A toy brand that sells online wants a small quadcopter with lit ring guards round its propellers, for beginners of eight and up who fly in living rooms. They will hit walls, drop it and land it upside down. The brand's returns are mostly broken propellers, tired batteries and damage in the post. So a buyer must be able to change a propeller or a battery at home in a minute, without opening the body. Neither may go in wrongly without the buyer noticing.

The lights must tell nose from tail across a dim room. The craft should hold its height by itself, so that a child only has to steer. It flies with the brand's 2.4 GHz handset, in dry rooms at 5 to 35 °C. It is sold in Britain and the EU at about £29.

| Need | Target or limit |
|---|---|
| Yearly volume | 100,000 |
| Landed cost, without handset | £9 at most |
| Size, to fit the stock carton | 160 × 160 × 60 mm at most |
| Mass, ready to fly | 80 g at most |
| Hover time on a charge | 6 minutes |
| Lift at half charge | at least 1.2 times its weight |
| Blades to a flat wall, craft leaning up to 20° | at least 4 mm |
| Height hold, hands off | within 0.3 m |
| Handset range indoors | 30 m |
| A propeller is held | all motors off within 0.5 s |
| Drop onto a wooden floor, any way up | 1.5 m, then flies |
| Electrical safety | EN 62115 |

The designer's answer:

## What six minutes and a wall ask for

I budget 66 g and 15 W in hover. Six minutes then take 15 W × 0.1 h = 1.5 Wh. A 3.7 V, 500 mAh cell holds 1.85 Wh and weighs 14 g.

Each rotor carries 66 / 4 = 16.5 g. The hard loads come from crashes: a 1.5 m fall brings 0.066 × 9.81 × 1.5 = 1 J, perhaps onto one foot or one ring.

## Choices that fix the layout

| Choice | Alternative | Why it loses |
|---|---|---|
| Brushed coreless motors, one power switch each | Brushless motors | Six switches a motor, 24 in all against 4; the £9 doesn't stretch to it |
| 50 mm propellers | 60 mm propellers | Rings 10 mm larger, with the same gaps between them, make the craft 160 wide, at the limit, and save no power (below) |
| 500 mAh cell | 300 mAh | 1.11 Wh / 15 W = 4.4 minutes, or about 5 with the lighter cell |
| Cell that slides in | Built-in cell, charged in the craft | A tired cell becomes a returned craft |
| Rings moulded with the body | Clip-on hoops | Four more pieces, and every light's wires would cross a loose joint |

## Propeller and motor as one choice

The motor is an 8.5 × 20 mm type of 13,500 rpm/V, so it gives 60 / (2π × 13,500) = 0.71 mN m per ampere. I estimate hover at 22,700 rpm and 0.8 mN m, which takes 1.1 A, plus about 0.1 A for friction.

For the same lift, a 60 mm propeller needs 17% less shaft power but 20% more torque. Over four motors it saves 1.3 W at the shafts and loses about as much in the 0.6 ohm windings. So 50 mm stays, driven directly, with no gears.

At the 2 A limit I expect 1.3 mN m and 29,500 rpm. Lift grows with speed squared: 16.5 × (29,500 / 22,700)² = 28 g a rotor. With the cell's sag, I estimate 93 g from all four at half charge. That allows 93 / 1.2 = 77 g of craft, so the real ceiling lies below the brief's 80 g.

Two sintered bronze bushes guide the shaft, and the thrust pulls the rotor's shoulder against the lower one.

## A ring that guards and glows

The blade tips run at 24.9 mm radius, level with the rim of a duct of 26.5. The ring is hollow and reaches 31.5. With the rotors 77 mm apart, the craft is 77 + 63 = 140 mm wide.

The body splits at the rings' mid-height, so each shell moulds half of a hollow ring. Inside, a flexible strip with six LEDs stands against the duct wall and shines outward through translucent polypropylene. The nose pair is green, the tail pair blue.

Under each rotor hangs a motor pod on three struts, 120° apart. The one toward the body is 3.8 mm wide and carries the motor's leads in its back; the other two are 1.5 mm, to spare the airflow. Six ribs grip the can 0.1 mm tight, and a snap-on cap keeps it down. A rubber foot closes the pod's lower end.

## A cell that can't go in wrongly

The cell lies in the middle, under the board, so the craft balances. It slides in from the tail, and its fixed, keyed plug mates in the last 3 mm. The plug's axis is 7 mm above the bay's floor. On a cell turned over it would be at 8.5 − 7 = 1.5 mm, where it meets the bulkhead 4 mm early. The 3 mm pad can't take that up, and the door won't shut.

The door slides on two guides and snaps into a springy lug of the bay's floor. It presses a foam pad on the cell's tail, which takes up differences in length. The bay leaves the cell 8% of its thickness to swell.

## Keeping the sensors calm

The rotors shake the frame at 22,700 / 60 = 378 Hz in hover. The board, with its gyro, therefore floats on four silicone dampers. The barometer hangs beneath it in a ring of open-cell foam, out of the rotors' wash.

At full throttle the cell gives 4 × 2 A for the motors and 4 × 0.05 A for the lights, 8.2 A in all; its plug is rated 9 A. The slide switch at the waist is rated 0.5 A, so it only works the gate of a main transistor. A shunt for each motor lets the controller hold 2 A and recognise a jammed rotor. The lights share a resettable fuse that holds 0.35 A and trips on a short circuit.

## Pieces and how they are made

At 100,000 a year, moulds pay for every plastic piece.

| Piece | Material | Process and what it asks |
|---|---|---|
| Lower shell | PP | Injection moulded; one slide forms the bay, all else is open from above or below |
| Upper shell | PP | Injection moulded; windows and vents open upward, so no slide |
| Battery door | PP | Injection moulded, pulled along its guides |
| Motor cap, 4 | PP | Injection moulded, straight pull through the ears |
| Propellers, 2 + 2 | PA6 | Injection moulded, one mould for each hand |
| Foot, 4 | TPE | Injection moulded; the barb strips out |
| Board damper, 4 | silicone | Compression moulded |
| Barometer foam, cell pad | foam | Die cut |
| Flight board | FR4 | Etched, placed, reflowed |

PP bends before it breaks, which suits struts, snaps and crashes; the shells are 0.8 mm thick, the canopy 1.0. The propellers need a tougher material that creeps less and so holds its grip on the shaft, hence nylon.

Bought: motors, light strips, cell, plugs and sockets, switch, antenna wire, and 22 tapping screws of 1.2 × 4 mm.

## Wires, assembly and repair

The motor leads climb a slot in the pod and lie in the arm's groove, both open from above. They are laid in, and no plug has to pass through a hole. Motors use 1.25 mm plugs and lights 0.8 mm ones, so neither mates with the other's socket.

1. Press in the motors, lay their leads, snap on the caps and add the feet.
2. Push the light strips behind their ribs and set the foam ring.
3. Lower the board, with its dampers and the battery socket, and drive six screws.
4. Plug in four motors and four strips.
5. Close the upper shell on two unlike pins and drive sixteen screws from below.
6. Press on the propellers, then slide in the cell and shut the door.

A 1 mm gap under each hub admits a nail or a fork. Clockwise propellers carry a pip on each blade, matched by a pip on the deck beside their rings. To replace a motor, the sixteen screws, the upper shell, its propeller and its cap come off.

## Check against the brief

| Target | Verdict |
|---|---|
| 160 × 160 × 60 mm | Met: 140 × 140 × 50 |
| 80 g | To be weighed; 66 g on the budget, or about 69 g with the estimates for all pieces added up |
| 6 minutes | To be tested; the cell holds 1.85 Wh for the 1.5 needed, or 1.6 at 69 g |
| Lift of 1.2 at half charge | To be tested; estimate 93 / 66 = 1.4, or 1.3 at 69 g |
| 4 mm to a wall | Met: 6.6 level, 4.8 leaning 20° |
| Height within 0.3 m | To be tested |
| 30 m range | To be tested, with a quarter-wave wire of 31 mm; the brand has yet to give its handset's radio protocol |
| Motors off in 0.5 s | To be tested; the firmware, still to be written, is to act after 0.2 s |
| 1.5 m drop | To be tested |
| Landing upside down | Open: the blade tips stand 0.4 mm above the rims and can touch the floor; the blades must sit lower or the rims higher |
| Damage in the post | To be tested in the stock carton |
| EN 62115 | To be tested |
| Home changes in a minute; nose and tail told apart | To be tested |
| A wrong fit is noticed | Battery: met, the door won't shut; propellers: to be tested, as only the pips show it; if buyers overlook them, the hands need two colours |
| 5 to 35 °C | To be tested, above all the hubs' grip when warm |
| 100,000 a year | Not shown; moulded and die-cut pieces suit it, but mould cavities, cycle times and assembly time have to be worked out |
| £9 | Not costed; served by brushed motors, a single slide in the shells and one board; quotes must settle it before moulds are ordered |

I accept the blades' drag and the slower climb; the other weak spots stay open until they are mended or pass their tests:

- The rings guard against walls only. They are open above and below, and the blades run level with the rim and partly above it, so a finger, hair or an eye can meet them. The box and the manual therefore warn to keep hands, hair and faces away from turning rotors, and a dummy finger put in at full speed must come out uncut, or the rings need grilles.
- Blades 0.75 mm thick are easy to fill and sturdy, but thinner ones would have less drag.
- The motor plugs are rated 2 A, exactly the current limit. It has to come down by the shunts' and amplifiers' error, and the lift be worked out again.
- Lift falls with the charge, so a tired cell climbs slowly.
- The only stop on the craft is its slide switch; in flight, stopping depends on the handset and firmware. So the firmware is to land the craft and stop its motors once the handset's signal has been gone for 0.5 s. If the firmware itself hangs, a watchdog is to reset the controller within 0.1 s; a resistor at each motor switch's gate is then to hold it off, and the motors are to wait for a new start from the handset. The circuit notes list neither watchdog nor resistors yet. Both cut-offs have to be tested.

The model that follows keeps the open rings; the finger test and the tests of both cut-offs are still to be done.

design.py (build123d, millimetres) builds the pieces and their assembly, and ends with product, the parts list, where each made piece names the folder of its shop programs. Its other words: bodies: what moves as one, the first standing still; joins: how the copies of a body hold; joints: a tree, each at 0 in the pose drawn; holds_by: the pair that keeps a setting, or hand, or load; flexible: thin and springy; cables: drawn only; order: each copy with the way it comes from, and how far; show: about six seconds of the product at work; yearly: how many are made in a year; spec: the ratings, loads, sizes and flows of such a product; drives: what moves each axis; balances: it walks, flies, swims or balances; tolerances: datums, sizes and fits that matter, by piece. Part 1 of 2:

FILE: design.py
"""Toy quadcopter with four lit ring guards. The nose points to +x, the floor is z = 0."""
import math
from bisect import bisect
from functools import cache

from build123d import *


# ---- Layout
MOTOR_XY = 38.5                      # the rotors stand on a square
CORNERS = (45, 135, 225, 315)        # front left, rear left, rear right, front right
SEAM_Z = 36                          # where the two shells meet
WALL = 0.8
DRAFT = 1

# ---- Deck: four rings and the web between them
RING_R, DUCT_R = 31.5, 26.5
DECK_HALF, DECK_ROUND = 4.5, 4.3     # height of each half, radius of its edge
DUCT_LAND, DUCT_LIP = (1.1, 2), 0.8  # the duct's upright throat, from and to so far from the seam; its rounded lip
DUCT_JOINT_Z, DUCT_JOINT_GAP = 39, 0.1      # the lower shell's duct wall rises to here, as the light strip's seat
WAIST_Y, DECK_END_X = 16, 50
BELLY_Z, DECK_Z = SEAM_Z - DECK_HALF, SEAM_Z + DECK_HALF

# ---- Canopy: half ellipses (x, half width, crown) that stand on CANOPY_Z
CANOPY_Z, CANOPY_WALL = 37, 1.0
HULL = [(-47, 7, 40), (-40, 9, 42.7), (-33, 10.6, 44.9), (-26, 11.7, 46.7), (-19, 12.6, 48.1), (-12, 13.1, 49.1),
        (-5, 13.3, 49.7), (2, 13.3, 49.8), (9, 13.1, 49.4), (15, 12.8, 48.5), (21, 12.3, 47.6), (26, 11.8, 47.6)]
NOSE = [HULL[-1], (33, 10.8, 45.2), (40, 9.4, 42.6), (47, 7.4, 39.8)]
VALLEY_R, VALLEY_FROM, VALLEY_TO = 4, (14, 49.4), (52, 38.4)          # the hollow between the brows
TOP_PANEL, TOP_PANEL_RISE = (-18, 20, 4.2), 0.3                        # from x, to x, half width
TOP_SEAM_W = 0.9                                                       # the seam round the top panel's front disc
BROW_FACET = [(33.5, 3.4), (39.5, 3.2), (39, 5.4), (33.8, 5.6)]        # sunk in each brow, as (x, y)
MARK_U, MARK_R, MARK_D, MARK_H = 31, 6, 1, 0.25                        # a pip on each clockwise blade, and beside its ring
# Outlines on the flanks, as (x, z) from the side
SIDE_PANEL_TOP = [(-24.6, 44.9), (-12.4, 47.1), (-0.5, 48.2), (10.7, 46.9), (16.4, 45)]
SIDE_PANEL_FOOT = [(16.4, 45), (11.6, 44.6), (-0.3, 44.8), (-12.2, 44.4), (-23.4, 44.1)]
SIDE_PANEL_DEPTH = 0.25
VENT, VENT_PITCH, VENTS = [(-4.3, 47.6), (-2.7, 45.9), (-1.5, 45.9), (-3.1, 47.6)], 3, 3
NOSE_WINDOW = [(25.5, 43.4), (26.4, 41.5), (36, 41.7), (33.3, 43.4)]
TAIL_SLIT = [(-38.8, 42.2), (-38.4, 41.7), (-34.3, 43), (-34.8, 43.5)]

# ---- Pods and struts; u runs from the motor's axis along a strut
POD_Z, POD_BELT_Z, POD_TOP_Z = 9.2, 25.5, 29.6
POD_FOOT_R, POD_R, POD_TOP_R = 5.2, 5.5, 5.4
POD_MOUTH_D, POD_BORE_D, POD_FLOOR_T, FOOT_HOLE_D = 9.1, 8.35, 1, 5.4
MOTOR_SEAT_D, MOTOR_SEAT_H, STEP_R, RIB_W, RIBS = 8.4, 3, 3.5, 1.3, 6   # crush ribs for a motor can of 8.5 x 20
STRUT_SLOPE, STRUT_END_U = 24, 27.4                         # the underside meets the belly's level at this u
STRUT_W, ARM_W = 1.5, 3.8
STRUT_SHOULDER, STRUT_LAND, STRUT_CROWN, STRUT_KEEL = 3.3, 0.55, 0.6, 0.5
STRUT_ANGLES, EAR_ANGLES = (120, 240), (60, 180, 300)       # from the arm
SLOT_FOOT_W, SLOT_W, SLOT_KNEE_Z = 1.2, 2, 21.5             # the leads' way up the pod, open to the top
GROOVE_U, GROOVE_FLOOR = 6, 0.9                             # and along the arm's back, from this u
KEEPERS_U, KEEPER_GAP, KEEPER_D, KEEPER_H = (9, 22), 1.3, 1, 2.2      # ribs that pinch the pair of leads in the groove
TONGUE_W, TONGUE_Z = 2.05, 33.8                               # the upper shell's tongue that shuts the duct wall over the leads
BARB_Z, BARB_R, BARB_W, BARB_LAND, BARB_RAMP = 25.5, 6.2, 3.4, 0.5, 1.4

# ---- Motor cap
CAP_HOLE_D, CAP_BORE_D, CAP_GRIP_H = 5.6, 8.8, 2.5          # three crush ribs in the bore grip the can's top
CAP_PLAY = 0.2                                              # over the can and under the barbs, so that the ears always latch
EAR_Z, EAR_W, EAR_GAP, EAR_R, EAR_ROOT_Z = 24.2, 5.8, 4, 6.7, 31.6
EAR_INSIDE, EAR_LEAN = 5.48, 3

# ---- Battery bay, door and chin
BAY_Z, BAY_HALF, BAY_ROOF_Z = 16.4, 14.3, 30.7
BAY_TAIL_X, BAY_MOUTH_X, BAY_CORNER_X, BAY_NOSE_X, BAY_END_HALF = -27.3, -21.5, 21, 26.6, 10.8
BAY_DRAFT, FLOOR_Z = 0.55, BAY_Z + WALL
LEDGE_Z, LEDGE_Y = 27.2, 11.3                               # carries the door's guides, and leaves the cell 8% to swell
BAY_INSIDE, BULKHEAD_X = BAY_HALF - WALL - 0.15, 21.4       # at the mouth; the flat wall that the cell's cap stops on
NAIL_SLIT, NAIL_SLIT_Z = 0.6, 20.6
CHIN_Z, CHIN_X, CHIN_HALF = 21, 41, 10                      # its front end
GUIDE_L, GUIDE_T, GUIDE_WEB_Z, DOOR_PLAY = 12, 1, 26.6, 0.1     # the door's two guides, between ledges and roof
LEAD_IN, LEAD_IN_L = 0.8, 1.4                               # 30 degrees, on the guides' tips and the lug
LUG_X, LUG_W = -23.4, 14                                    # the floor's springy lug, level as far as this x
LUG_ROOT_T, LUG_ROOT_L = 0.35, 10                           # the floor thickens toward the lug, so that 4 N tips it free
CATCH_X, CATCH_W, CATCH_H, CATCH_LAND = -23, 6, 0.7, 0.2    # the door's catch in the lug's eye
CATCH_L = 1.3                                               # its nose lies level with the floor, under the pouch's tail
DOOR_TOP_Z, BRIDGE_Z = BAY_ROOF_Z - DOOR_PLAY, FLOOR_Z + 0.15       # the bridge spans the lug
BRIDGE_GAP = 0.9                                            # behind the pouch, so that the longest cell bears on its pad alone
DOOR_GRIP_Z, DOOR_STOP_T = 24.3, 1                          # top of the finger recess, and its floor: the cell's rear stop
NUB_X, NUB_Z, NUB_T = -25.1, 14.9, 0.75                     # the lug's release tab
SPRUE_XY, SPRUE_D = (-28, -1.6), 2.2                        # the stub that feeds the lower shell, beside the antenna

# ---- Screws and pins
SCREW_D, SCREW_L, HEAD_D, WASHER_D = 1.2, 4, 2.3, 3.8
PILOT_D, CLEAR_D, HEAD_ROOM_D = 0.98, 1.5, 2.7
SCREW_Z = 34.2                                              # where the shell screws' heads bear; they grip 3.2
RING_SCREW_R, RING_SCREW_ANGLES = 29.2, (90, 180, 270)
BODY_SCREW = (11.5, 18.5)
BOSS_D, SHOULDER_Z = 2.5, 35                                # the upper shell's bosses reach down to the lower's shoulders
PINS, PIN_D, PIN_L = [(44, 4.5), (-44, -4.5)], (2.2, 1.4), 2      # turned round, the thick pin stands on the thin one's slot

# ---- Propeller: sections (radius, width, blade angle, height of the middle, thickness)
# The hub is for a shaft of 1.0, whose end stops it 1 above the motor cap: room for a nail or a propeller fork
HUB_D, HUB_Z, HUB_TOP_Z, HUB_BORE_D, HUB_BORE_H = 4.5, 38.2, 44, 0.95, 3
HUB_BORE_TOL = 0.03                                         # each way, gauged once the nylon is conditioned: the bore always grips the shaft
BLADES = 3
BLADE = [(1, 2.3, 30, 40.9, 1), (4.5, 3.8, 30, 41, 0.9), (8, 5.4, 25.5, 41, 0.8), (12, 6.4, 17.5, 40.9, 0.75), (16, 6.4, 13.5, 40.8, 0.75),
         (20, 5.6, 11, 40.6, 0.75), (23, 4.4, 9.5, 40.5, 0.75), (24.9, 2.6, 8.5, 40.4, 0.65)]      # a pitch of 24, as thin as nylon fills
# The aerofoil, from the trailing edge to the round nose: (place on the chord, share of the thickness over that of the edges)
AEROFOIL = [(-1, 0), (-0.55, 0.75), (0, 1), (0.55, 1), (0.88, 0.62), (1, 0)]
BLADE_EDGE, CAMBER = 0.25, 0.05

# ---- Foot
FOOT_FLANGE_D = 9.3
FOOT_STEM_H, FOOT_BARB, FOOT_GUIDE_H, FOOT_BORE_D = 4, 0.7, 1.5, 2.6      # the barb's land lies between the pod's ribs
FOOT_FLANK = [(4.65, 8.3), (3.7, 7), (3.3, 5), (2.9, 2.4), (2.2, 0.8), (0.8, 0)]      # radius, z

# ---- Motor 8520
MOTOR_D, MOTOR_L, MOTOR_Z, SHAFT_D, SHAFT_OUT = 8.5, 20, 16.2, 1, 5
CAN_T, TUBE_D, TUBE_Z, BUSH_D, BUSH_L = 0.3, 2.6, 5.5, 2, 1.6
MAGNET_D, MAGNET_L, COIL_D, COIL_T = 6.3, 13, 7.5, 0.4
COMMUTATOR_D, END_CAP_H, END_CAP_RIM = 1.8, 2.4, 0.6

# ---- Flight board and what sits on it
BOARD_L, BOARD_W, BOARD_T, BOARD_R, BOARD_Z = 42, 26, 0.8, 1.5, 34.3
BOARD_TOP_Z = BOARD_Z + BOARD_T
POST_XY, POST_D, SPIGOT_D = (10.5, 9.8), 4.2, 2.5
DAMPER_D, DAMPER_NECK_D, DAMPER_FLANGE, DAMPER_SQUEEZE = 4.6, 3.6, 1.2, 0.3
DAMPER_Z, POST_TOP_Z = BOARD_Z - DAMPER_FLANGE, BOARD_TOP_Z + DAMPER_FLANGE - DAMPER_SQUEEZE
MOTOR_SOCKET_XY, LIGHT_SOCKET_XY = (16.5, 4.25), (16.5, 10.8)
PIN_PITCH, SOCKET_HOLE_D = 1.25, 0.5                        # the motors' sockets: Molex PicoBlade 53048-0210
SOCKET_W, SOCKET_H, SOCKET_BACK, SOCKET_MOUTH = 4.25, 3.5, -1.05, 4.45
PLUG_W, PLUG_H, PLUG_BODY_H, PLUG_IN, PLUG_OUT, PLUG_GRIP = 2.9, 2.3, 3.2, 3, 1, 0.04
# The lights' sockets are a smaller series, JST SUR SM02B-SURS-TF: a motor's plug doesn't enter them, and a light's plug doesn't mate with a motor's pins
LIGHT_PITCH, LIGHT_TAIL, LIGHT_TAB = 0.8, (0.5, 0.2, 0.15), (1.3, 0.4, 0.15)      # its solder tails and side tabs
LIGHT_SOCKET_W, LIGHT_SOCKET_H, LIGHT_SOCKET_BACK, LIGHT_SOCKET_MOUTH = 3.8, 1.75, -1.1, 1.3
LIGHT_NOSE, LIGHT_KEY, LIGHT_PLUG_BODY = (1.7, 2.2, 1), (0.4, 0.3), (1.2, 2.8, 1.4)
POWER_PADS, POWER_HOLE_D = [(14, 0), (18.6, 0)], 1.15       # plus, minus
ANTENNA_PAD, WIRE_HOLE_D = (-19.5, 0), 0.6
ANTENNA_RISE, ANTENNA_RUN = 4, 25.5                         # a quarter wave at 2.4 GHz
# The barometer hangs under the board, in the hole of a foam ring that the board squeezes by a quarter
BAROMETER_XY, FOAM_D, FOAM_HOLE_D, FOAM_T = (0, 3), 10, 4, 3
FOAM_SQUEEZE, FOAM_R = 0.25, 0.8
FOAM_Z = BOARD_Z - FOAM_T * (1 - FOAM_SQUEEZE)
# Slide switch SK-12D07, whose knob stands out of the left waist
SWITCH_Y, SWITCH_TRAVEL, SWITCH_BODY, SWITCH_KNOB = 10.4, 2, (8.6, 4.4, 4), (2, 5, 1.5)
SWITCH_HOLES = [(-4.1, 1.5), (-2, 0.9), (0, 0.9), (2, 0.9), (4.1, 1.5)]      # x, diameter

# ---- Lights and cell
STRIP_R, STRIP_T, STRIP_W, STRIP_GAP = 27.4, 0.25, 4, 10    # the gap: degrees to each side of the arm
STRIP_PADS = 16.5                                           # degrees from the arm
LED_FIRST, LED_PITCH, LEDS, LED, LED_RESISTOR = 21, 57, 6, (1, 2, 1.6), (0.55, 1.6, 0.8)
# Ribs hold a strip to the duct wall at its ends, beside each screw and between; they miss its parts whichever way up it lies
STRIP_RIBS, STRIP_RIB_R, STRIP_RIB_Z = (12.5, 37.5, 94.5, 151.5, 184.5, 208.5, 265.5, 322.5, 347.5), 28.7, 38.6
CELL, CELL_R, CELL_CAP_L = (40, 25, 8.5), 1.2, 3            # the pouch; the hard cap on its nose holds protection board and plug
CELL_TAIL_X = BULKHEAD_X - CELL_CAP_L - CELL[0]
CELL_TAB = (10, 4, 3.5, 0.15)                               # the pull tab: width, reach, rise, thickness
CELL_PAD = (16, 6, 3)                                       # on the pouch's tail; the door squeezes it by a quarter
POWER_BODY, POWER_NOSE, POWER_PITCH = (7, 6.4, 3.2), (5, 2), 2        # BT2.0: the socket, and the plug's section
POWER_PIN_D, POWER_SLEEVE_D = 1, 1.3                        # the socket's two pins, and the cell's sleeves that take them
POWER_PLUG_IN, POWER_PLUG_BACK = 3, 3                       # the plug's length in the socket and behind its face
POWER_X, POWER_RISE = BULKHEAD_X + 0.95, 7                  # the socket's face, and its axis over the floor: a cell upside down misses it
POWER_SCREW = (27.9, 4.5)                                   # two washer heads hold the socket in its seat
MOTOR_WIRE, LIGHT_WIRE, POWER_WIRE, BEND = 0.7, 0.4, 1.2, 3.25       # 28, 32 and 22 AWG; bend radius in diameters

# Under the load of all four, the cell sags: they lift 108 g on a full charge and 93 g on half of one.
RATED_TORQUE, PEAK_TORQUE, TOP_RPM = 0.001, 0.0013, 29500
VOLTS, MOTOR_AMPS, STRIP_AMPS = 3.7, 2, 0.05


def tan(degrees):
    return math.tan(math.radians(degrees))


def corner(angle):
    """The frame of one rotor: on the floor under its axis, x along the arm toward the body."""
    return Rot(0, 0, angle) * Pos(MOTOR_XY * math.sqrt(2), 0) * Rot(0, 0, 180)


def four(x, y):
    """A point and its mirror images, in the order of CORNERS."""
    return [(x, y), (-x, y), (-x, -y), (x, -y)]


def mirrored(half):
    """A whole outline from its half on the positive side of the second axis."""
    return [*half, *((a, -b) for a, b in reversed(half))]


def across_x(x):
    return Plane.YZ.offset(x)


def turned(*outline):
    """A round part from its half section (radius, z)."""
    with BuildPart() as part:
        with BuildSketch(Plane.XZ):
            Polygon(*outline, align=None)
        revolve(axis=Axis.Z)
    return part.part


ROTORS = [corner(a) for a in CORNERS]
RING_SCREWS = [c * Rot(0, 0, a) * Pos(RING_SCREW_R, 0) for c in ROTORS for a in RING_SCREW_ANGLES]
BODY_SCREWS = [Pos(x, y) for x, y in four(*BODY_SCREW)]
POSTS = [Pos(x, y) for x, y in four(*POST_XY)]
POWER_SCREWS = [Pos(POWER_SCREW[0], side * POWER_SCREW[1]) for side in (1, -1)]
# A socket's frame lies on the board's top, between a motor socket's pins or amid a light socket's pads, with x out of its mouth
MOTOR_SOCKETS = [Pos(x, y, BOARD_TOP_Z) * Rot(0, 0, 0 if x > 0 else 180) for x, y in four(*MOTOR_SOCKET_XY)]
LIGHT_SOCKETS = [Pos(x, y, BOARD_TOP_Z) * Rot(0, 0, math.copysign(90, y)) for x, y in four(*LIGHT_SOCKET_XY)]
POWER_POLES = [Pos(0, side * POWER_PITCH / 2) for side in (-1, 1)]      # plus, minus
CLOCKWISE, ANTICLOCKWISE = ROTORS[0::2], ROTORS[1::2]


# ---------------------------------------------------------------- skins of the shells
def deck_outline(inset):
    """Four rings joined by hollow arcs: two at the waist, one at the nose and one at the tail."""
    def blend(reach):
        """The point where an arc that passes at reach from the middle touches its ring, as (along, aside)."""
        radius = ((reach - MOTOR_XY) ** 2 + MOTOR_XY ** 2 - RING_R ** 2) / (2 * (RING_R + MOTOR_XY - reach))
        share = (RING_R - inset) / (RING_R + radius)
        return MOTOR_XY + (reach + radius - MOTOR_XY) * share, MOTOR_XY * (1 - share)

    (end_x, end_y), (waist_y, waist_x) = blend(DECK_END_X), blend(WAIST_Y)
    far = MOTOR_XY + (RING_R - inset) / math.sqrt(2)
    with BuildSketch() as outline:
        with BuildLine():
            for sx, sy in four(1, 1):
                ThreePointArc((sx * end_x, sy * end_y), (sx * far, sy * far), (sx * waist_x, sy * waist_y))
            for s in (1, -1):
                ThreePointArc((s * end_x, end_y), (s * (DECK_END_X - inset), 0), (s * end_x, -end_y))
                ThreePointArc((waist_x, s * waist_y), (0, s * (WAIST_Y - inset)), (-waist_x, s * waist_y))
        make_face()
    return outline.sketch


@cache
def deck(side, inset=0):
    """The upper (1) or lower (-1) half of the deck as a solid; with an inset, the room inside it."""
    lip_z = DECK_HALF - DUCT_LIP
    with BuildPart() as duct:
        with BuildSketch(Plane.XZ):
            with BuildLine():
                r, p = DUCT_R + inset, lambda a, h: (a, SEAM_Z + side * h)
                if inset:
                    Polyline(p(0, -1), p(r + 0.05, -1), p(r + 0.05, 0), p(r + 0.17, DECK_HALF), p(0, DECK_HALF), close=True)
                else:
                    Polyline(p(r + 0.65, DECK_HALF + 0.1), p(0, DECK_HALF + 0.1), p(0, -1), p(r + 0.03, -1), p(r + 0.03, 0),
                             *(p(r, h) for h in DUCT_LAND), p(r + 0.04, lip_z))
                    TangentArc(p(r + 0.04, lip_z), p(r + 0.65, DECK_HALF + 0.1), tangent=(0.03, side))
            make_face()
        revolve(axis=Axis.Z)
    with BuildPart() as half:
        extrude(Pos(0, 0, SEAM_Z) * deck_outline(inset), amount=DECK_HALF - inset, dir=(0, 0, side))
        fillet(half.edges().group_by(Axis.Z)[-1 if side > 0 else 0], DECK_ROUND - inset)
        with Locations(*ROTORS):
            add(duct.part, mode=Mode.SUBTRACT)
    return half.part


@cache
def canopy_loft(nose, inset):
    with BuildPart() as hull:
        for x, half, crown in NOSE if nose else HULL:
            with BuildSketch(across_x(x)):
                with BuildLine():
                    arc = EllipticalCenterArc((0, CANOPY_Z), half - inset, crown - CANOPY_Z - inset, start_angle=0, arc_size=180)
                    Line(arc @ 1, arc @ 0)
                make_face()
        loft()
    return hull.part


def on_flank(points, side):
    """Points of the side view, (x, z), as (x, y) on the canopy's left (1) or right (-1) flank."""
    rows, plan = HULL + NOSE[1:], []
    for x, z in points:
        k = bisect([row[0] for row in rows], x)
        share = (x - rows[k - 1][0]) / (rows[k][0] - rows[k - 1][0])
        _, half, crown = (a + (b - a) * share for a, b in zip(rows[k - 1], rows[k]))
        plan.append((x, side * half * math.sqrt(1 - ((z - CANOPY_Z) / (crown - CANOPY_Z)) ** 2)))
    return plan


def valley(inset):
    start, end = (Vector(x, 0, z) for x, z in (VALLEY_FROM, VALLEY_TO))
    axis = Plane(start, x_dir=(0, 1, 0), z_dir=end - start)
    with BuildPart() as hollow:
        with BuildSketch(axis.offset(-8)):
            with Locations((0, VALLEY_R)):
                Circle(VALLEY_R + inset)
        extrude(amount=(end - start).length + 12)
    return hollow.part


def pip():
    """The mark of the clockwise hand; it stands on z = 0 and is rooted below it."""
    return turned((0, -0.35), (MARK_D / 2, -0.35), (MARK_D / 2, 0), (MARK_D / 2 - 0.15, MARK_H), (0, MARK_H))


@cache
def upper_skin():
    """The upper shell as one solid: deck, canopy, raised top panel, sunk side panels and brow facets, the valley between the brows, and two pips."""
    with BuildPart() as top_panel:
        with BuildSketch(Plane.XY.offset(DECK_Z)):
            tail_x, nose_x, half = TOP_PANEL
            with Locations(((tail_x + nose_x) / 2, 0)):
                SlotOverall(nose_x - tail_x, 2 * half)
            with Locations((nose_x - half + 0.2, 0)):
                Circle(half + TOP_SEAM_W, mode=Mode.SUBTRACT)
            with Locations((nose_x - half, 0)):
                Circle(half - 0.1)
        extrude(amount=12)
        add(canopy_loft(False, -TOP_PANEL_RISE), mode=Mode.INTERSECT)
    with BuildPart() as side_panels:
        with BuildSketch(Plane.XY.offset(DECK_Z + 1)):
            for side in (1, -1):
                with BuildLine():
                    top, foot = Spline(on_flank(SIDE_PANEL_TOP, side)), Spline(on_flank(SIDE_PANEL_FOOT, side))
                    Line(foot @ 1, top @ 0)
                make_face()
        extrude(amount=10, dir=(0, 0, 1))
        add(canopy_loft(False, SIDE_PANEL_DEPTH), mode=Mode.SUBTRACT)
    with BuildPart() as facets:
        with BuildSketch(Plane.XY.offset(DECK_Z + 1)):
            Polygon(*BROW_FACET, align=None)
            mirror(about=Plane.XZ)
        extrude(amount=10, dir=(0, 0, 1))
        add(canopy_loft(True, SIDE_PANEL_DEPTH), mode=Mode.SUBTRACT)
    with BuildPart() as skin:
        add(canopy_loft(False, 0))
        add(side_panels.part, mode=Mode.SUBTRACT)
        add([top_panel.part, canopy_loft(True, 0), deck(1)])
        add([valley(0), facets.part], mode=Mode.SUBTRACT)
        with Locations(*(place * Pos(MARK_U, 0, DECK_Z) for place in CLOCKWISE)):
            add(pip())
    return skin.part


@cache
def upper_hollow():
    with BuildPart() as room:
        add([deck(1, WALL), canopy_loft(False, CANOPY_WALL), canopy_loft(True, CANOPY_WALL)])
        add(valley(CANOPY_WALL), mode=Mode.SUBTRACT)
    return room.part


@cache
def canopy_openings():
    """Nose windows, vents and tail slits, open from above so that the mould needs no slide."""
    vents = [[(x + k * VENT_PITCH, z) for x, z in VENT] for k in range(VENTS)]
    with BuildPart() as openings:
        with BuildSketch(Plane.XY.offset(DECK_Z - 0.4)):
            for outline in (NOSE_WINDOW, TAIL_SLIT, *vents):
                Polygon(*on_flank(outline, -1), align=None)
            mirror(about=Plane.XZ)
        extrude(amount=11, dir=(0, 0, 1))
    return openings.part


@cache
def upper_bosses():
    """What hangs under the upper shell: the screw bosses and the posts of the two locating pins."""
    with BuildPart() as bosses:
        with BuildSketch(Plane.XY.offset(SEAM_Z)):
            with Locations(*(place * Pos(1, 0) for place in RING_SCREWS)):
                SlotCenterToCenter(2, BOSS_D)
            with Locations(*BODY_SCREWS):
                Circle(BOSS_D / 2 + 0.15)
            for xy, d in zip(PINS, PIN_D):
                with Locations(xy):
                    Circle(d / 2 + 0.1)
        extrude(amount=DECK_HALF + 1, taper=-DRAFT)
    return bosses.part


def pilot_hole(end_z):
    """For a shell screw, with a lead-in."""
    r = PILOT_D / 2
    return turned((0, SHOULDER_Z), (r + 0.15, SHOULDER_Z), (r, SHOULDER_Z + 0.25), (r - 0.03, end_z - 0.35), (0.15, end_z), (0, end_z))


def duct_relief():
    """The upper shell's room for the lower's duct wall."""
    joint_z, clear_r = DUCT_JOINT_Z + DUCT_JOINT_GAP, DUCT_R + WALL + 0.2
    return turned((0, SEAM_Z), (clear_r, SEAM_Z), (clear_r, joint_z), (0, joint_z))


def lead_tongue():
    """The tongue that comes down into the duct wall's notch, over a motor's leads."""
    with BuildPart() as tongue:
        for z, less in ((TONGUE_Z, 1), (DUCT_JOINT_Z + 0.3, 0)):
            with BuildSketch(Plane.XY.offset(z)):
                with Locations((DUCT_R + WALL / 2 + 0.07, 0)):
                    Rectangle(WALL - 0.1 * less, TONGUE_W - 0.3 * less)
        loft(ruled=True)
    return tongue.part


def knob_notch():
    """In the upper shell's rim, for the switch."""
    with BuildPart() as notch:
        with BuildSketch(Plane.XY.offset(SEAM_Z)):
            with Locations((0, WAIST_Y - 0.5)):
                Rectangle(SWITCH_KNOB[0] + SWITCH_TRAVEL + 0.8, 4)
        extrude(amount=BOARD_TOP_Z + (SWITCH_BODY[2] + SWITCH_KNOB[2]) / 2 + 0.45 - SEAM_Z, taper=3)
    return notch.part


@cache
def upper_room():
    """The room under the upper shell as the core forms it."""
    in_ring, in_body = pilot_hole(SCREW_Z + SCREW_L + 0.6), pilot_hole(DECK_Z - WALL)
    with BuildPart() as room:
        add([upper_hollow(), knob_notch()])
        with Locations(*ROTORS):
            add(duct_relief())
            add(lead_tongue(), mode=Mode.SUBTRACT)
        add(upper_bosses(), mode=Mode.SUBTRACT)
        for places, hole in ((RING_SCREWS, in_ring), (BODY_SCREWS, in_body)):
            with Locations(*places):
                add(hole)
    return room.part


def under_seam():
    """What the upper shell reaches into the lower with: two locating pins, the ends of the screw bosses and the tongues over the leads."""
    with BuildPart() as pins:
        for (x, y), d in zip(PINS, PIN_D):
            with Locations((x, y, SEAM_Z)):
                Cylinder(d / 2, PIN_L, align=(Align.CENTER, Align.CENTER, Align.MAX))
        chamfer(pins.edges().group_by(Axis.Z)[0], 0.3)
        for places, r in ((RING_SCREWS, BOSS_D / 2), (BODY_SCREWS, BOSS_D / 2 + 0.15)):
            with Locations(*places):
                add(turned((0, SHOULDER_Z), (r - 0.2, SHOULDER_Z), (r - 0.02, SHOULDER_Z + 0.4), (r, SEAM_Z), (0, SEAM_Z)))
        with Locations(*ROTORS):
            add(lead_tongue())
    return pins.part


def make_upper_shell():
    with BuildPart() as shell:
        add([upper_skin(), under_seam()])
        add(upper_room(), mode=Mode.SUBTRACT)
        add(canopy_openings(), mode=Mode.SUBTRACT)
    return shell.part


def strut_z(u):
    """Height of a strut's underside."""
    return BELLY_Z - (STRUT_END_U - u) * tan(STRUT_SLOPE)


def strut(width, keel=0):
    """A blade along +x with a rounded back, widest at its shoulder; a keel rounds its underside too."""
    start_u, end_u, half = MOTOR_SEAT_D / 2 - 0.3, STRUT_END_U + 0.5, width / 2
    shoulder, foot = STRUT_SHOULDER + STRUT_LAND, half - STRUT_SHOULDER * tan(DRAFT)
    with BuildPart() as blade:
        with BuildSketch(across_x(start_u)):
            with BuildLine(Pos(0, strut_z(start_u))):
                for side in (1, -1):
                    Polyline((side * half, shoulder), (side * half, STRUT_SHOULDER), (side * foot, keel))
                if keel:
                    ThreePointArc((-foot, keel), (0, 0), (foot, keel))
                else:
                    Line((-foot, 0), (foot, 0))
                ThreePointArc((-half, shoulder), (0, shoulder + STRUT_CROWN), (half, shoulder))
            make_face()
        run = Vector(end_u - start_u, 0, strut_z(end_u) - strut_z(start_u))
        extrude(amount=run.length, dir=run.normalized())
        split(bisect_by=Plane.XY.offset(SEAM_Z), keep=Keep.BOTTOM)
    return blade.part


def groove_z(u):
    """Height of the floor of the leads' groove in an arm."""
    return strut_z(u) + GROOVE_FLOOR


@cache
def lead_way():
    """The slot up the pod, the groove in the arm's back and the notch in the duct wall, in a rotor's frame.
    All are open from above, so that a motor's leads are laid in and its plug passes through nothing."""
    sole_z, top_z, inner_u, end_u = POD_Z + POD_FLOOR_T, DUCT_JOINT_Z + 1, FOOT_HOLE_D / 2 + 0.3, DUCT_R + WALL + 0.3
    flank = [(sole_z, SLOT_FOOT_W / 2), (SLOT_KNEE_Z, SLOT_W / 2), (top_z, SLOT_W / 2 + (top_z - SLOT_KNEE_Z) * tan(0.6))]
    with BuildPart() as way:
        with BuildSketch(Plane.XZ):
            Polygon((inner_u, sole_z), (POD_FOOT_R + 0.1, sole_z), (GROOVE_U, groove_z(GROOVE_U)), (end_u, groove_z(end_u)),
                    (end_u, top_z), (inner_u, top_z), align=None)
        extrude(amount=SLOT_W, both=True)
        with BuildSketch(Plane.YZ):
            Polygon(*((y, z) for z, y in mirrored(flank)), align=None)
        extrude(amount=RING_R, both=True, mode=Mode.INTERSECT)
        r = KEEPER_D / 2
        keeper = turned((0, -0.5), (r + 0.01, -0.5), (r - 0.03, KEEPER_H - 0.5), (r - 0.3, KEEPER_H), (0, KEEPER_H))
        with Locations(*((u, side * (KEEPER_GAP + KEEPER_D) / 2, groove_z(u)) for u in KEEPERS_U for side in (1, -1))):
            add(keeper, mode=Mode.SUBTRACT)
    return way.part


def strip_rib(*outline):
    """A drafted rib in a ring, from its section (radius, z)."""
    with BuildPart() as rib:
        with BuildSketch(Plane.XZ):
            Polygon(*outline, align=None)
        extrude(amount=WALL, both=True)
        with BuildSketch(Plane.YZ):
            with Locations((0, BELLY_Z)):
                Trapezoid(WALL + 0.05, 2 * DECK_HALF, 89.4, align=(Align.CENTER, Align.MIN))
        extrude(amount=RING_R, mode=Mode.INTERSECT)
    return rib.part


@cache
def strip_seat():
    """The duct wall above the seam, the ribs that a light strip is pushed down behind, and a stop at each of its ends; in a rotor's frame."""
    wall_r, root_r, root_z, slot_r = DUCT_R + WALL + 0.05, DUCT_R + WALL - 0.2, BELLY_Z + 0.6, STRIP_R + STRIP_T + 0.1
    back = [(root_r, root_z), (STRIP_RIB_R + 0.1, root_z), (STRIP_RIB_R, STRIP_RIB_Z)]
    rib = strip_rib(*back, (slot_r + 0.5, STRIP_RIB_Z), (slot_r + 0.04, STRIP_RIB_Z - 0.8), (slot_r, SHOULDER_Z), (root_r, SHOULDER_Z))
    stop = strip_rib(*back, (root_r, STRIP_RIB_Z))
    with BuildPart() as seat:
        add(turned((DUCT_R + 0.03, SEAM_Z), (wall_r, SEAM_Z), (wall_r - 0.07, DUCT_JOINT_Z), (DUCT_R + 0.09, DUCT_JOINT_Z)))
        for angle in STRIP_RIBS:
            add(rib, rotation=(0, 0, angle))
        for side in (1, -1):
            add(stop, rotation=(0, 0, side * (STRIP_GAP - 1.5)))
    return seat.part


@cache
def pod():
    """One motor pod with its arm, two struts and three barbs, in a rotor's frame."""
    hole, seat, mouth, sole_z = FOOT_HOLE_D / 2, MOTOR_SEAT_D / 2, POD_MOUTH_D / 2, POD_Z + POD_FLOOR_T
    with BuildPart() as rib:  # a step that the motor stands on, a straight grip, a drafted grip and a lead-in
        with BuildSketch(Plane.XZ):
            Polygon((STEP_R - 0.1, sole_z), (STEP_R, MOTOR_Z), (seat, MOTOR_Z), (seat, MOTOR_Z + MOTOR_SEAT_H),
                    (MOTOR_D / 2, MOTOR_Z + MOTOR_SEAT_H + 4.5), (mouth, POD_TOP_Z - 3), (mouth, sole_z), align=None)
        extrude(amount=RIB_W, both=True)
        with BuildSketch(Plane.YZ):
            with Locations((0, sole_z)):
                Trapezoid(RIB_W, POD_TOP_Z - sole_z, 90 - DRAFT, align=(Align.CENTER, Align.MIN))
        extrude(amount=POD_R, mode=Mode.INTERSECT)
    with BuildPart() as bore:
        with BuildSketch(Plane.XZ):
            Polygon((0, POD_Z), (hole, POD_Z), (hole + 0.06, sole_z), (POD_BORE_D / 2, sole_z), (mouth, POD_TOP_Z - 0.3), (mouth + 0.15, POD_TOP_Z),
                    (0, POD_TOP_Z), align=None)
        revolve(axis=Axis.Z)
        with PolarLocations(0, RIBS, start_angle=180 / RIBS):
            add(rib.part, mode=Mode.SUBTRACT)
    with BuildPart() as body:
        with BuildSketch(Plane.XZ):
            Polygon((0, POD_Z), (FOOT_FLANGE_D / 2 + 0.15, POD_Z), (POD_FOOT_R, POD_Z + 0.9), (POD_R, POD_BELT_Z - 0.6),
                    (POD_R, POD_BELT_Z + 0.6), (POD_TOP_R, POD_TOP_Z), (0, POD_TOP_Z), align=None)
        revolve(axis=Axis.Z)
        add(strut(ARM_W))
        for angle in STRUT_ANGLES:
            add(strut(STRUT_W, STRUT_KEEL), rotation=(0, 0, angle))
        for angle in EAR_ANGLES:
            with BuildSketch(Plane.XZ.rotated((0, 0, angle))):
                Polygon((POD_R - 0.6, BARB_Z), (BARB_R, BARB_Z), (BARB_R, BARB_Z + BARB_LAND),
                        (POD_R - 0.6, BARB_Z + BARB_LAND + BARB_RAMP), align=None)
            extrude(amount=BARB_W / 2, both=True)
        add(bore.part, mode=Mode.SUBTRACT)
    return body.part


def bay_plan(inset=0):
    """The battery bay from above, with its four cut corners."""
    return mirrored([(BAY_TAIL_X + inset, BAY_END_HALF - inset / 2), (BAY_MOUTH_X + inset / 4, BAY_HALF - inset),
                     (BAY_CORNER_X - inset / 4, BAY_HALF - inset), (BAY_NOSE_X - inset, BAY_END_HALF - inset / 2)])


def floor_z(x):
    """Height of the bay's drafted floor."""
    return FLOOR_Z + (x - BAY_MOUTH_X) * tan(BAY_DRAFT)


POWER_SEAT_Z = floor_z(POWER_SCREW[0]) + POWER_RISE - POWER_BODY[2] / 2


def chin(inset=0):
    """The box ahead of the bay that holds the battery socket; with an inset, the room in it."""
    back_x = BAY_NOSE_X + 0.1 if inset else BAY_NOSE_X - 3
    with BuildPart() as box:
        with BuildSketch(Plane.XY.offset(CHIN_Z + inset)) as plan:
            with Locations((back_x, 0)):
                Rectangle(CHIN_X - inset - back_x, 2 * (CHIN_HALF - inset), align=(Align.MIN, Align.CENTER))
            fillet(plan.vertices().group_by(Axis.X)[-1], 4 - inset)
        extrude(amount=BELLY_Z + 1.2 - CHIN_Z - inset, taper=-0.6)
    return box.part


def well(inset):
    """The sunk floor over the bay, which gives room under the board."""
    with BuildPart() as floor:
        with BuildSketch(Plane.XY.offset(BAY_ROOF_Z + inset)):
            Polygon(*bay_plan(inset + 0.15), align=None)
            with Locations((BAY_NOSE_X, 0)):
                Rectangle(4, 2 * (CHIN_HALF - inset - 0.6))
        extrude(amount=2)
    return floor.part


def nose_pocket(inset):
    """The room ahead of the bulkhead, which is open from above and runs over a sill into the chin."""
    back_x, (_, _, corner, end) = BULKHEAD_X + inset, bay_plan(inset + 0.15)[:4]
    back_y = corner[1] + (end[1] - corner[1]) * (back_x - corner[0]) / (end[0] - corner[0])
    with BuildPart() as pocket:
        with BuildSketch(Plane.XY.offset(BAY_ROOF_Z + inset)):
            Polygon(*mirrored([(back_x, back_y), end]), align=None)
        extrude(amount=BAY_ROOF_Z - BAY_Z, dir=(0, 0, -1), taper=BAY_DRAFT)
        with BuildSketch(Plane.XY.offset(POWER_SEAT_Z - WALL + inset)):
            with Locations((BAY_NOSE_X, 0)):
                Rectangle(4, 2 * (CHIN_HALF - inset - 0.9))
        extrude(amount=BELLY_Z + 0.4 - POWER_SEAT_Z + WALL - inset, taper=-BAY_DRAFT)
    return pocket.part


def socket_seat():
    """Two walls with the screw bosses, two shoulders that take the cell's push, and a rib under the battery socket"""
    length, width, height = POWER_BODY
    side_y, back_x, top_z = width / 2 + 0.1, POWER_X + length + 0.05, POWER_SEAT_Z + height
    with BuildPart() as seat:
        with BuildSketch(Plane.XY.offset(top_z)):
            Polygon((BULKHEAD_X, side_y), (back_x, side_y), (back_x, POWER_PITCH), (back_x + WALL, POWER_PITCH),
                    (back_x + WALL, side_y + WALL), (BULKHEAD_X, side_y + WALL), align=None)
        extrude(amount=top_z - BAY_Z, dir=(0, 0, -1), taper=-BAY_DRAFT)
        with Locations((*POWER_SCREW, top_z)):
            Cone(BOSS_D / 2, BOSS_D / 2 - 0.08, top_z - CHIN_Z, align=(Align.CENTER, Align.CENTER, Align.MAX))
        mirror(about=Plane.XZ)
        with Locations((back_x + 0.2, 0, POWER_SEAT_Z)):
            Box(2 * WALL, width + WALL, POWER_SEAT_Z - CHIN_Z, align=(Align.MAX, Align.CENTER, Align.MAX))
    return seat.part


@cache
def bay_room():
    """What the slide forms: the tunnel for the cell with a ledge on each side, the funnel for its plug, and the space of the door."""
    def section(x, ease=0):
        d = (x - BAY_MOUTH_X) * tan(BAY_DRAFT)
        wall, floor, roof, under, over = BAY_INSIDE - d, floor_z(x), BAY_ROOF_Z - d, LEDGE_Z - d + ease, LEDGE_Z + WALL + d - ease
        half = [(floor, wall), (under, wall), (under, LEDGE_Y - d), (over, LEDGE_Y - d), (over, wall), (roof, wall)]
        return [(y, z) for z, y in mirrored(half)]

    with BuildPart() as room:
        for x, ease in ((BAY_MOUTH_X, 0.2), (BAY_MOUTH_X + LEAD_IN, 0), (BULKHEAD_X, 0)):
            with BuildSketch(across_x(x)):
                Polygon(*section(x, ease), align=None)
        loft(ruled=True)
        for x, play in ((BULKHEAD_X, 0.55), (BULKHEAD_X + 0.6, 0.2), (POWER_X, 0.18)):
            with BuildSketch(across_x(x)):
                with Locations((0, floor_z(POWER_X) + POWER_RISE)):
                    Rectangle(POWER_NOSE[0] + 2 * play, POWER_NOSE[1] + 2 * play)
        loft(ruled=True)
        add(door_space(BAY_TAIL_X - 1))
    return room.part


def door_space(to_x):
    """The space behind the bay's mouth, under its roof; the mouth is relieved at the foot for a finger nail."""
    with BuildPart() as space:
        with BuildSketch(Plane.XZ):
            Polygon((to_x, BAY_Z - 1), (BAY_MOUTH_X + NAIL_SLIT, BAY_Z - 1), (BAY_MOUTH_X + NAIL_SLIT / 2, NAIL_SLIT_Z), (BAY_MOUTH_X, NAIL_SLIT_Z + 0.3),
                    (BAY_MOUTH_X, BAY_ROOF_Z), (to_x, BAY_ROOF_Z + (BAY_MOUTH_X - to_x) * tan(BAY_DRAFT)), align=None)
        extrude(amount=BAY_HALF + 1, both=True)
    return space.part


def lug_top():
    """The upper outline of the lug, (x, z), from its root over its lead-in to the nub's tip."""
    ramp_x = LUG_X - CATCH_H * LEAD_IN_L / LEAD_IN
    return [*((x, floor_z(x)) for x in (BAY_MOUTH_X + 1, LUG_X)), (ramp_x, FLOOR_Z - CATCH_H - 0.05), (ramp_x - 0.1, NUB_Z + NUB_T + 0.2), (NUB_X, NUB_Z + NUB_T)]


def door_lug():
    """The bay's floor runs on into the door as a lug with an eye; a nail over its nub tips it down, off the catch."""
    root_x, root_z = BAY_MOUTH_X + NAIL_SLIT, BAY_Z - LUG_ROOT_T
    with BuildPart() as lug:
        with BuildSketch(Plane.XZ):
            Polygon(*lug_top(), (NUB_X, NUB_Z), (LUG_X - 0.3, NUB_Z), (BAY_MOUTH_X - 0.6, root_z), (BAY_MOUTH_X + 1, root_z), align=None)
        extrude(amount=LUG_W / 2, both=True)
        with BuildSketch(Plane.XZ):
            Polygon((root_x, root_z), (root_x + LUG_ROOT_L / 4, root_z), (root_x + LUG_ROOT_L, BAY_Z), (root_x, BAY_Z), align=None)
        extrude(amount=BAY_INSIDE, both=True)
        with BuildSketch(Plane.XY.offset(NUB_Z)):
            with Locations((CATCH_X - DOOR_PLAY, 0)):
                RectangleRounded(BAY_MOUTH_X + 0.2 - CATCH_X, CATCH_W + 0.8, 0.2, align=(Align.MIN, Align.CENTER))
        extrude(amount=FLOOR_Z + 0.1 - NUB_Z, mode=Mode.SUBTRACT)
    return lug.part


def screw_pockets(grow=0):
    """Where the shell screws go in from below; in the rings the pocket opens outward."""
    with BuildPart() as pockets:
        with BuildSketch(Plane.XY.offset(SCREW_Z + grow)):
            with Locations(*(place * Pos(1.5, 0) for place in RING_SCREWS)):
                SlotCenterToCenter(3, HEAD_ROOM_D + 2 * grow)
            with Locations(*BODY_SCREWS):
                Circle(HEAD_ROOM_D / 2 + grow)
        extrude(amount=-(SCREW_Z + grow - BELLY_Z + 0.1), taper=-DRAFT)
        with Locations(*(place * Pos(0, 0, SHOULDER_Z) for place in RING_SCREWS + BODY_SCREWS)):
            Cylinder(CLEAR_D / 2 + grow, SHOULDER_Z - SCREW_Z + 0.5, align=(Align.CENTER, Align.CENTER, Align.MAX))
    return pockets.part


@cache
def lower_room():
    """The room in the lower shell, less the bosses that stand in it."""
    with BuildPart() as bosses:
        with BuildSketch(Plane.XY.offset(SHOULDER_Z)):  # round the screw heads; the light strips stand on these
            with Locations(*RING_SCREWS):
                Rectangle(6, HEAD_ROOM_D + 2 * WALL)
            with Locations(*BODY_SCREWS):
                Circle(HEAD_ROOM_D / 2 + WALL)
        extrude(amount=-(SHOULDER_Z - BELLY_Z), taper=-DRAFT)
        with BuildSketch(Plane.XY.offset(SEAM_Z)):
            for xy, d in zip(PINS, PIN_D):
                with Locations(xy):
                    Circle(d / 2 + 1.1)
        extrude(amount=-DECK_HALF, taper=-DRAFT)
        with BuildSketch(Plane.XY.offset(SEAM_Z)):  # a hole for the nose pin and a slot for the tail pin
            with Locations(PINS[0]):
                Circle(PIN_D[0] / 2 + 0.08)
            with Locations(PINS[1]):
                SlotCenterToCenter(0.5, PIN_D[1] + 0.16)
        extrude(amount=-(PIN_L + 0.8), mode=Mode.SUBTRACT)
        with Locations(*(place * Pos(0, 0, BAY_ROOF_Z) for place in POSTS)):  # board posts
            Cylinder(POST_D / 2, DAMPER_Z - BAY_ROOF_Z, align=(Align.CENTER, Align.CENTER, Align.MIN))
        with Locations((*BAROMETER_XY, FOAM_Z)):  # the foam ring's seat and spigot
            Cylinder(FOAM_D / 2, FOAM_Z - BAY_ROOF_Z, align=(Align.CENTER, Align.CENTER, Align.MAX))
            Cone(FOAM_HOLE_D / 2 - 0.1, FOAM_HOLE_D / 2 - 0.4, 0.6, align=(Align.CENTER, Align.CENTER, Align.MIN))
        add(socket_seat())
    with BuildPart() as room:
        add([deck(-1, WALL), well(WALL), chin(WALL), nose_pocket(WALL)])
        add(bosses.part, mode=Mode.SUBTRACT)
    return room.part


def make_lower_shell():
    with BuildPart() as shell:
        add(deck(-1))
        with BuildSketch(Plane.XY.offset(BELLY_Z + 1.6)):
            Polygon(*bay_plan(), align=None)
        extrude(amount=BELLY_Z + 1.6 - BAY_Z, dir=(0, 0, -1), taper=BAY_DRAFT)
        add(chin())
        with Locations(*ROTORS):
            add(pod())
        add(lower_room(), mode=Mode.SUBTRACT)
        add(bay_room(), mode=Mode.SUBTRACT)
        add(door_lug())
        with Locations(*ROTORS):
            add(strip_seat())
            add(lead_way(), mode=Mode.SUBTRACT)
        add(screw_pockets(), mode=Mode.SUBTRACT)
        with BuildSketch(Plane.XY.offset(DAMPER_Z)):  # spigots for the dampers
            with Locations(*POSTS):
                Circle(SPIGOT_D / 2 + 0.03)
        extrude(amount=POST_TOP_Z - DAMPER_Z, taper=0.6)
        with Locations((*SPRUE_XY, BAY_ROOF_Z + WALL)):
            Cone(SPRUE_D / 2, SPRUE_D / 2 - 0.2, DUCT_JOINT_Z - BAY_ROOF_Z - WALL, align=(Align.CENTER, Align.CENTER, Align.MIN))
        for places, top_z in ((POSTS, POST_TOP_Z), (POWER_SCREWS, POWER_SEAT_Z + POWER_BODY[2])):
            with Locations(*(place * Pos(0, 0, top_z) for place in places)):
                Cone(PILOT_D / 2 - 0.03, PILOT_D / 2 + 0.02, SCREW_L + 0.55, align=(Align.CENTER, Align.CENTER, Align.MAX), mode=Mode.SUBTRACT)
    return shell.part


# ---------------------------------------------------------------- small mouldings
def ear_inside(z):
    """How far the inner face of an ear stands from the motor's axis."""
    return EAR_INSIDE + (POD_TOP_Z - z) * tan(EAR_LEAN)


def make_motor_cap():
    """Sits on the pod and keeps the motor in it; three U-shaped ears snap over the barbs."""
    roof_z, bar_z, skirt, mouth = MOTOR_Z + MOTOR_L + CAP_PLAY, BARB_Z - CAP_PLAY, POD_TOP_R, CAP_BORE_D / 2 + 0.1
    with BuildPart() as ear:
        with BuildSketch(Plane.XZ):
            Polygon((ear_inside(EAR_Z), EAR_Z), (EAR_R, EAR_Z), (EAR_R, bar_z), (EAR_R - 0.1, POD_TOP_Z - 2.3), (EAR_R - 0.55, POD_TOP_Z),
                    (skirt - 1.2, EAR_ROOT_Z), (skirt - 1.3, POD_TOP_Z), (EAR_INSIDE, POD_TOP_Z), align=None)
        extrude(amount=EAR_W, both=True)
        with BuildSketch(Plane.YZ) as face:
            Polygon(*((y, z) for z, y in mirrored([(EAR_Z, EAR_W / 2), (bar_z, EAR_W / 2), (EAR_ROOT_Z, EAR_W / 2 - 0.1)])), align=None)
            fillet(face.vertices().group_by(Axis.Y)[0], 0.7)
            Polygon(*((y, z) for z, y in mirrored([(bar_z, EAR_GAP / 2), (EAR_ROOT_Z, EAR_GAP / 2 + 0.1)])), align=None, mode=Mode.SUBTRACT)
        extrude(amount=EAR_R + 1, mode=Mode.INTERSECT)
    with BuildPart() as cap:
        with BuildSketch(Plane.XZ) as outline:
            Polygon((0, POD_TOP_Z), (skirt, POD_TOP_Z), (skirt - 0.15, roof_z + WALL), (0, roof_z + WALL), align=None)
            fillet(outline.vertices().group_by(Axis.Y)[-1].sort_by(Axis.X)[-1], 1)
        revolve(axis=Axis.Z)
        with PolarLocations(0, len(EAR_ANGLES), start_angle=EAR_ANGLES[0]):
            add(ear.part)
        with BuildSketch(Plane.XZ):
            Polygon((0, POD_TOP_Z), (mouth + 0.2, POD_TOP_Z), (mouth, POD_TOP_Z + 0.3), (CAP_BORE_D / 2, roof_z), (CAP_HOLE_D / 2, roof_z),
                    (CAP_HOLE_D / 2, roof_z + WALL), (0, roof_z + WALL), align=None)
        revolve(axis=Axis.Z, mode=Mode.SUBTRACT)
        for angle in EAR_ANGLES:
            with BuildSketch(Plane.XZ.rotated((0, 0, angle + 60))):
                Polygon((MOTOR_SEAT_D / 2, roof_z), (MOTOR_SEAT_D / 2, roof_z - CAP_GRIP_H), (mouth, roof_z - CAP_GRIP_H - 1), (mouth, roof_z), align=None)
            extrude(amount=RIB_W / 2, both=True)
    return cap.part


def door_cup(inset=0):
    """The door's outside; with an inset, the room in it."""
    with BuildPart() as cup:
        for x, half, less in ((BAY_MOUTH_X, BAY_HALF - 0.1 - 1.2 * inset, inset), (BAY_TAIL_X + inset, BAY_END_HALF - 0.1 - 0.6 * inset, inset + 0.08)):
            with BuildSketch(across_x(x)):
                with Locations((0, (BAY_Z + DOOR_TOP_Z) / 2)):
                    Rectangle(2 * half, DOOR_TOP_Z - BAY_Z - 2 * less)
        loft(ruled=True)
    return cup.part

def door_guide(*stations):
    """A length of the left guide, through stations (x, share of the lead-in): a runner on the ledge, a flange under the roof and a stiff web."""
    with BuildPart() as guide:
        for x, tip in stations:
            d = (x - BAY_MOUTH_X) * tan(BAY_DRAFT)
            outer, web, top = BAY_INSIDE - DOOR_PLAY - d - 0.3 * tip, LEDGE_Y - 0.3 - d, DOOR_TOP_Z - d - 0.3 * tip
            runner, inner, flange = BAY_INSIDE - DOOR_PLAY - GUIDE_T + d, LEDGE_Y - 0.4 - GUIDE_T + d, DOOR_TOP_Z - GUIDE_T + d
            sole, keel = LEDGE_Z + WALL + DOOR_PLAY + d + LEAD_IN * tip, GUIDE_WEB_Z + d + LEAD_IN * tip
            with BuildSketch(across_x(x)):
                Polygon((outer, sole), (outer, top), (inner, top), (inner, keel), (web, keel), (web, flange), (runner, flange), (runner, sole), align=None)
        loft(ruled=True)
    return guide.part


def door_hollow(front_x, low_z, high_z, grow):
    """A drafted hollow as wide as the lug's channel, from the door's back to front_x; grown by a wall, the walls round it."""
    with BuildPart() as hollow:
        for x, more in ((BAY_TAIL_X + grow / 2, 0.1), (front_x, 0)):
            with BuildSketch(across_x(x)):
                with Locations((0, (low_z + high_z) / 2)):
                    Rectangle(LUG_W + 0.5 + 2 * (grow + more), high_z - low_z + 1.2 * more)
        loft(ruled=True)
    return hollow.part


def door_channel():
    """The groove in the door's underside that takes the lug."""
    return door_hollow(BAY_MOUTH_X, BAY_Z - 0.2, BRIDGE_Z, 0)


def door_grip():
    """The finger recess in the door's back."""
    return door_hollow(CELL_TAIL_X - CELL_PAD[2] * (1 - FOAM_SQUEEZE) - DOOR_STOP_T, BRIDGE_Z + WALL + 0.1, DOOR_GRIP_Z, 0)


def make_battery_door():
    """Closes the bay's tail. It slides straight in on two guides until its catch snaps into the floor's lug; a flat wall then presses the cell's pad.
    With the lug tipped, the pad pushes the door off its catch."""
    root_x, tip_x, bridge_x = BAY_TAIL_X + WALL / 2, BAY_MOUTH_X + GUIDE_L, CELL_TAIL_X - BRIDGE_GAP
    nose_x = CATCH_X + CATCH_L
    with BuildPart() as guides:
        add(door_guide((root_x, 0), (BAY_MOUTH_X, 0)))
        add(door_cup(WALL / 2), mode=Mode.INTERSECT)
        add(door_guide((BAY_MOUTH_X, 0), (tip_x - LEAD_IN_L, 0), (tip_x, 1)))
        mirror(about=Plane.XZ)
    with BuildPart() as door:
        add(door_cup())
        with BuildSketch(Plane.XY.offset(NAIL_SLIT_Z)):  # a fine bead on each cheek
            Polygon(*mirrored([(BAY_TAIL_X, BAY_END_HALF + 0.05), (BAY_MOUTH_X, BAY_HALF + 0.05)]), align=None)
        extrude(amount=0.2, both=True)
        add(door_cup(WALL), mode=Mode.SUBTRACT)
        add([guides.part, door_hollow(bridge_x, BAY_Z + WALL / 2, BRIDGE_Z + WALL, WALL),
             door_hollow(CELL_TAIL_X - CELL_PAD[2] * (1 - FOAM_SQUEEZE), BAY_Z + WALL / 2, DOOR_GRIP_Z + WALL, WALL - 0.1)])
        add([door_channel(), door_grip()], mode=Mode.SUBTRACT)
        with BuildSketch(Plane.XZ):
            Polygon((CATCH_X, BRIDGE_Z + 0.3), (CATCH_X, FLOOR_Z - CATCH_H), (CATCH_X + CATCH_LAND, FLOOR_Z - CATCH_H), (nose_x, FLOOR_Z),
                    (bridge_x, FLOOR_Z + nose_x - bridge_x), align=None)
        extrude(amount=CATCH_W / 2, both=True)
    return door.part


def blade_line(row, share):
    """A point (y, z) of a blade section's camber line; share runs from -1 at the trailing to 1 at the leading edge."""
    _, width, angle, z, _ = row
    y = share * width / 2
    return y, z + y * tan(angle) + CAMBER * width * (1 - share ** 2)


def make_propeller_ccw():
    """Turns anticlockwise seen from above."""
    with BuildPart() as blade:
        for row in BLADE:
            with BuildSketch(across_x(row[0])):
                with BuildLine():
                    crest = row[4] / math.cos(math.radians(row[2])) - BLADE_EDGE
                    back, face = (Spline([Vector(*blade_line(row, s)) + (0, side * (BLADE_EDGE + crest * full) / 2) for s, full in AEROFOIL]) for side in (1, -1))
                    Line(back @ 0, face @ 0)
                    Line(back @ 1, face @ 1)
                make_face()
        loft()
    with BuildPart() as propeller:
        with BuildSketch(Plane.XZ) as hub:
            Polygon((0, HUB_Z), (HUB_D / 2, HUB_Z), (HUB_D / 2, HUB_Z + 0.8), (HUB_D / 2 - 0.07, HUB_TOP_Z), (0, HUB_TOP_Z), align=None)
            fillet(hub.vertices().group_by(Axis.Y)[-1].sort_by(Axis.X)[-1], 0.9)
        revolve(axis=Axis.Z)
        with PolarLocations(0, BLADES):
            add(blade.part)
        with BuildSketch(Plane.XZ):
            Polygon((0, HUB_Z), (HUB_BORE_D / 2 + 0.3, HUB_Z), (HUB_BORE_D / 2, HUB_Z + 0.4), (HUB_BORE_D / 2, HUB_Z + HUB_BORE_H), (0, HUB_Z + HUB_BORE_H), align=None)
        revolve(axis=Axis.Z, mode=Mode.SUBTRACT)
    return propeller.part


def make_propeller_cw():
    """The other hand, told by a pip on each blade."""
    _, width, _, z, thickness = BLADE[1]
    with BuildPart() as propeller:
        add(mirror(make_propeller_ccw(), about=Plane.XZ, mode=Mode.PRIVATE))
        with Locations((0, 0, z + CAMBER * width + thickness / 2 + 0.1)):
            with PolarLocations(MARK_R, BLADES):
                add(pip())
    return propeller.part


def make_foot():
    """A hollow rubber cone; its barbed stem buttons into the pod's floor and leans on its ribs."""
    neck, bore, barb_z, top_z = FOOT_HOLE_D / 2, FOOT_BORE_D / 2, POD_Z + POD_FLOOR_T, POD_Z + FOOT_STEM_H
    with BuildPart() as foot:
        with BuildSketch(Plane.XZ):
            with BuildLine():
                Spline(FOOT_FLANK)
                Polyline(FOOT_FLANK[0], (FOOT_FLANGE_D / 2, POD_Z), (neck, POD_Z), (neck, barb_z), (neck + FOOT_BARB, barb_z),
                         (neck + FOOT_BARB, barb_z + FOOT_GUIDE_H), (neck - 0.3, top_z), (bore + 0.1, top_z), (bore, 2.8), (0.7, 1.7), (0, 1.7), (0, 0), FOOT_FLANK[-1])
            make_face()
        revolve(axis=Axis.Z)
    return foot.part


def make_board_damper():
    """A grommet that floats the board on its post"""
    bore, rim, neck, top = SPIGOT_D / 2 + 0.03, DAMPER_D / 2, DAMPER_NECK_D / 2, 2 * DAMPER_FLANGE + BOARD_T
    with BuildPart() as damper:
        with BuildSketch(Plane.XZ) as section:
            Polygon((bore, 0), (rim, 0), (rim, DAMPER_FLANGE), (neck, DAMPER_FLANGE), (neck, top - DAMPER_FLANGE), (rim, top - DAMPER_FLANGE),
                    (rim, top), (bore, top), align=None)
            chamfer([v for v in section.vertices() if abs(v.Y - top / 2) > DAMPER_FLANGE], 0.25)
        revolve(axis=Axis.Z)
    return damper.part


def make_barometer_foam():
    """An open-cell ring round the barometer that keeps the rotors' wash off its port"""
    with BuildPart() as foam:
        with BuildSketch():
            Circle(FOAM_D / 2)
            Circle(FOAM_HOLE_D / 2, mode=Mode.SUBTRACT)
        extrude(amount=FOAM_T)
    return foam.part


def make_cell_pad():
    with BuildPart() as pad:
        with BuildSketch():
            RectangleRounded(*CELL_PAD[:2], FOAM_R)
        extrude(amount=CELL_PAD[2])
    return pad.part


def socket_pins(place):
    return [(place * Pos(0, side * PIN_PITCH / 2)).position for side in (1, -1)]


def make_flight_board():
    with BuildPart() as board:
        with BuildSketch():
            RectangleRounded(BOARD_L, BOARD_W, BOARD_R)
            pins = [(p.X, p.Y) for place in MOTOR_SOCKETS for p in socket_pins(place)]
            for points, d in ((four(*POST_XY), DAMPER_NECK_D), (pins, SOCKET_HOLE_D), (POWER_PADS, POWER_HOLE_D), ([ANTENNA_PAD], WIRE_HOLE_D),
                              *(([(x, SWITCH_Y)], d) for x, d in SWITCH_HOLES)):
                with Locations(*points):
                    Circle(d / 2, mode=Mode.SUBTRACT)
        extrude(amount=BOARD_T)
    return board.part


# ---------------------------------------------------------------- bought parts
def make_motor_can():
    """The drawn steel can, with the tube that carries the magnet and the bushes."""
    can, inside, roof = MOTOR_D / 2, MOTOR_D / 2 - CAN_T, MOTOR_L - 0.4
    return turned((inside, END_CAP_RIM), (can, END_CAP_RIM), (can, MOTOR_L - 0.3), (can - 0.3, MOTOR_L), (BUSH_D / 2, MOTOR_L), (BUSH_D / 2, TUBE_Z),
                  (TUBE_D / 2, TUBE_Z), (TUBE_D / 2, roof), (inside, roof))


def make_motor_magnet():
    return turned((TUBE_D / 2, TUBE_Z), (MAGNET_D / 2, TUBE_Z), (MAGNET_D / 2, TUBE_Z + MAGNET_L), (TUBE_D / 2, TUBE_Z + MAGNET_L))


def make_motor_bush():
    journal = SHAFT_D / 2 + 0.015
    return turned((journal, 0), (BUSH_D / 2, 0), (BUSH_D / 2, BUSH_L), (journal, BUSH_L))


def motor_end_cap(hand):
    """Holds the two brushes, which trail the way the rotor turns: hand is 1 for anticlockwise, -1 for clockwise."""
    can, inside = MOTOR_D / 2, MOTOR_D / 2 - CAN_T
    with BuildPart() as end_cap:
        add(turned((0, 0), (can - 0.15, 0), (can, 0.15), (can, END_CAP_RIM), (inside, END_CAP_RIM), (inside, END_CAP_H), (inside - 1, END_CAP_H),
                   (inside - 1, 0.9), (0, 0.9)))
        with PolarLocations(COMMUTATOR_D / 2 + 0.1, 2):
            with Locations((0, -hand * 1.2, 1.9)):
                Box(0.2, 3.8, 0.8)
    return end_cap.part


def make_motor_end_cap_cw():
    return motor_end_cap(-1)
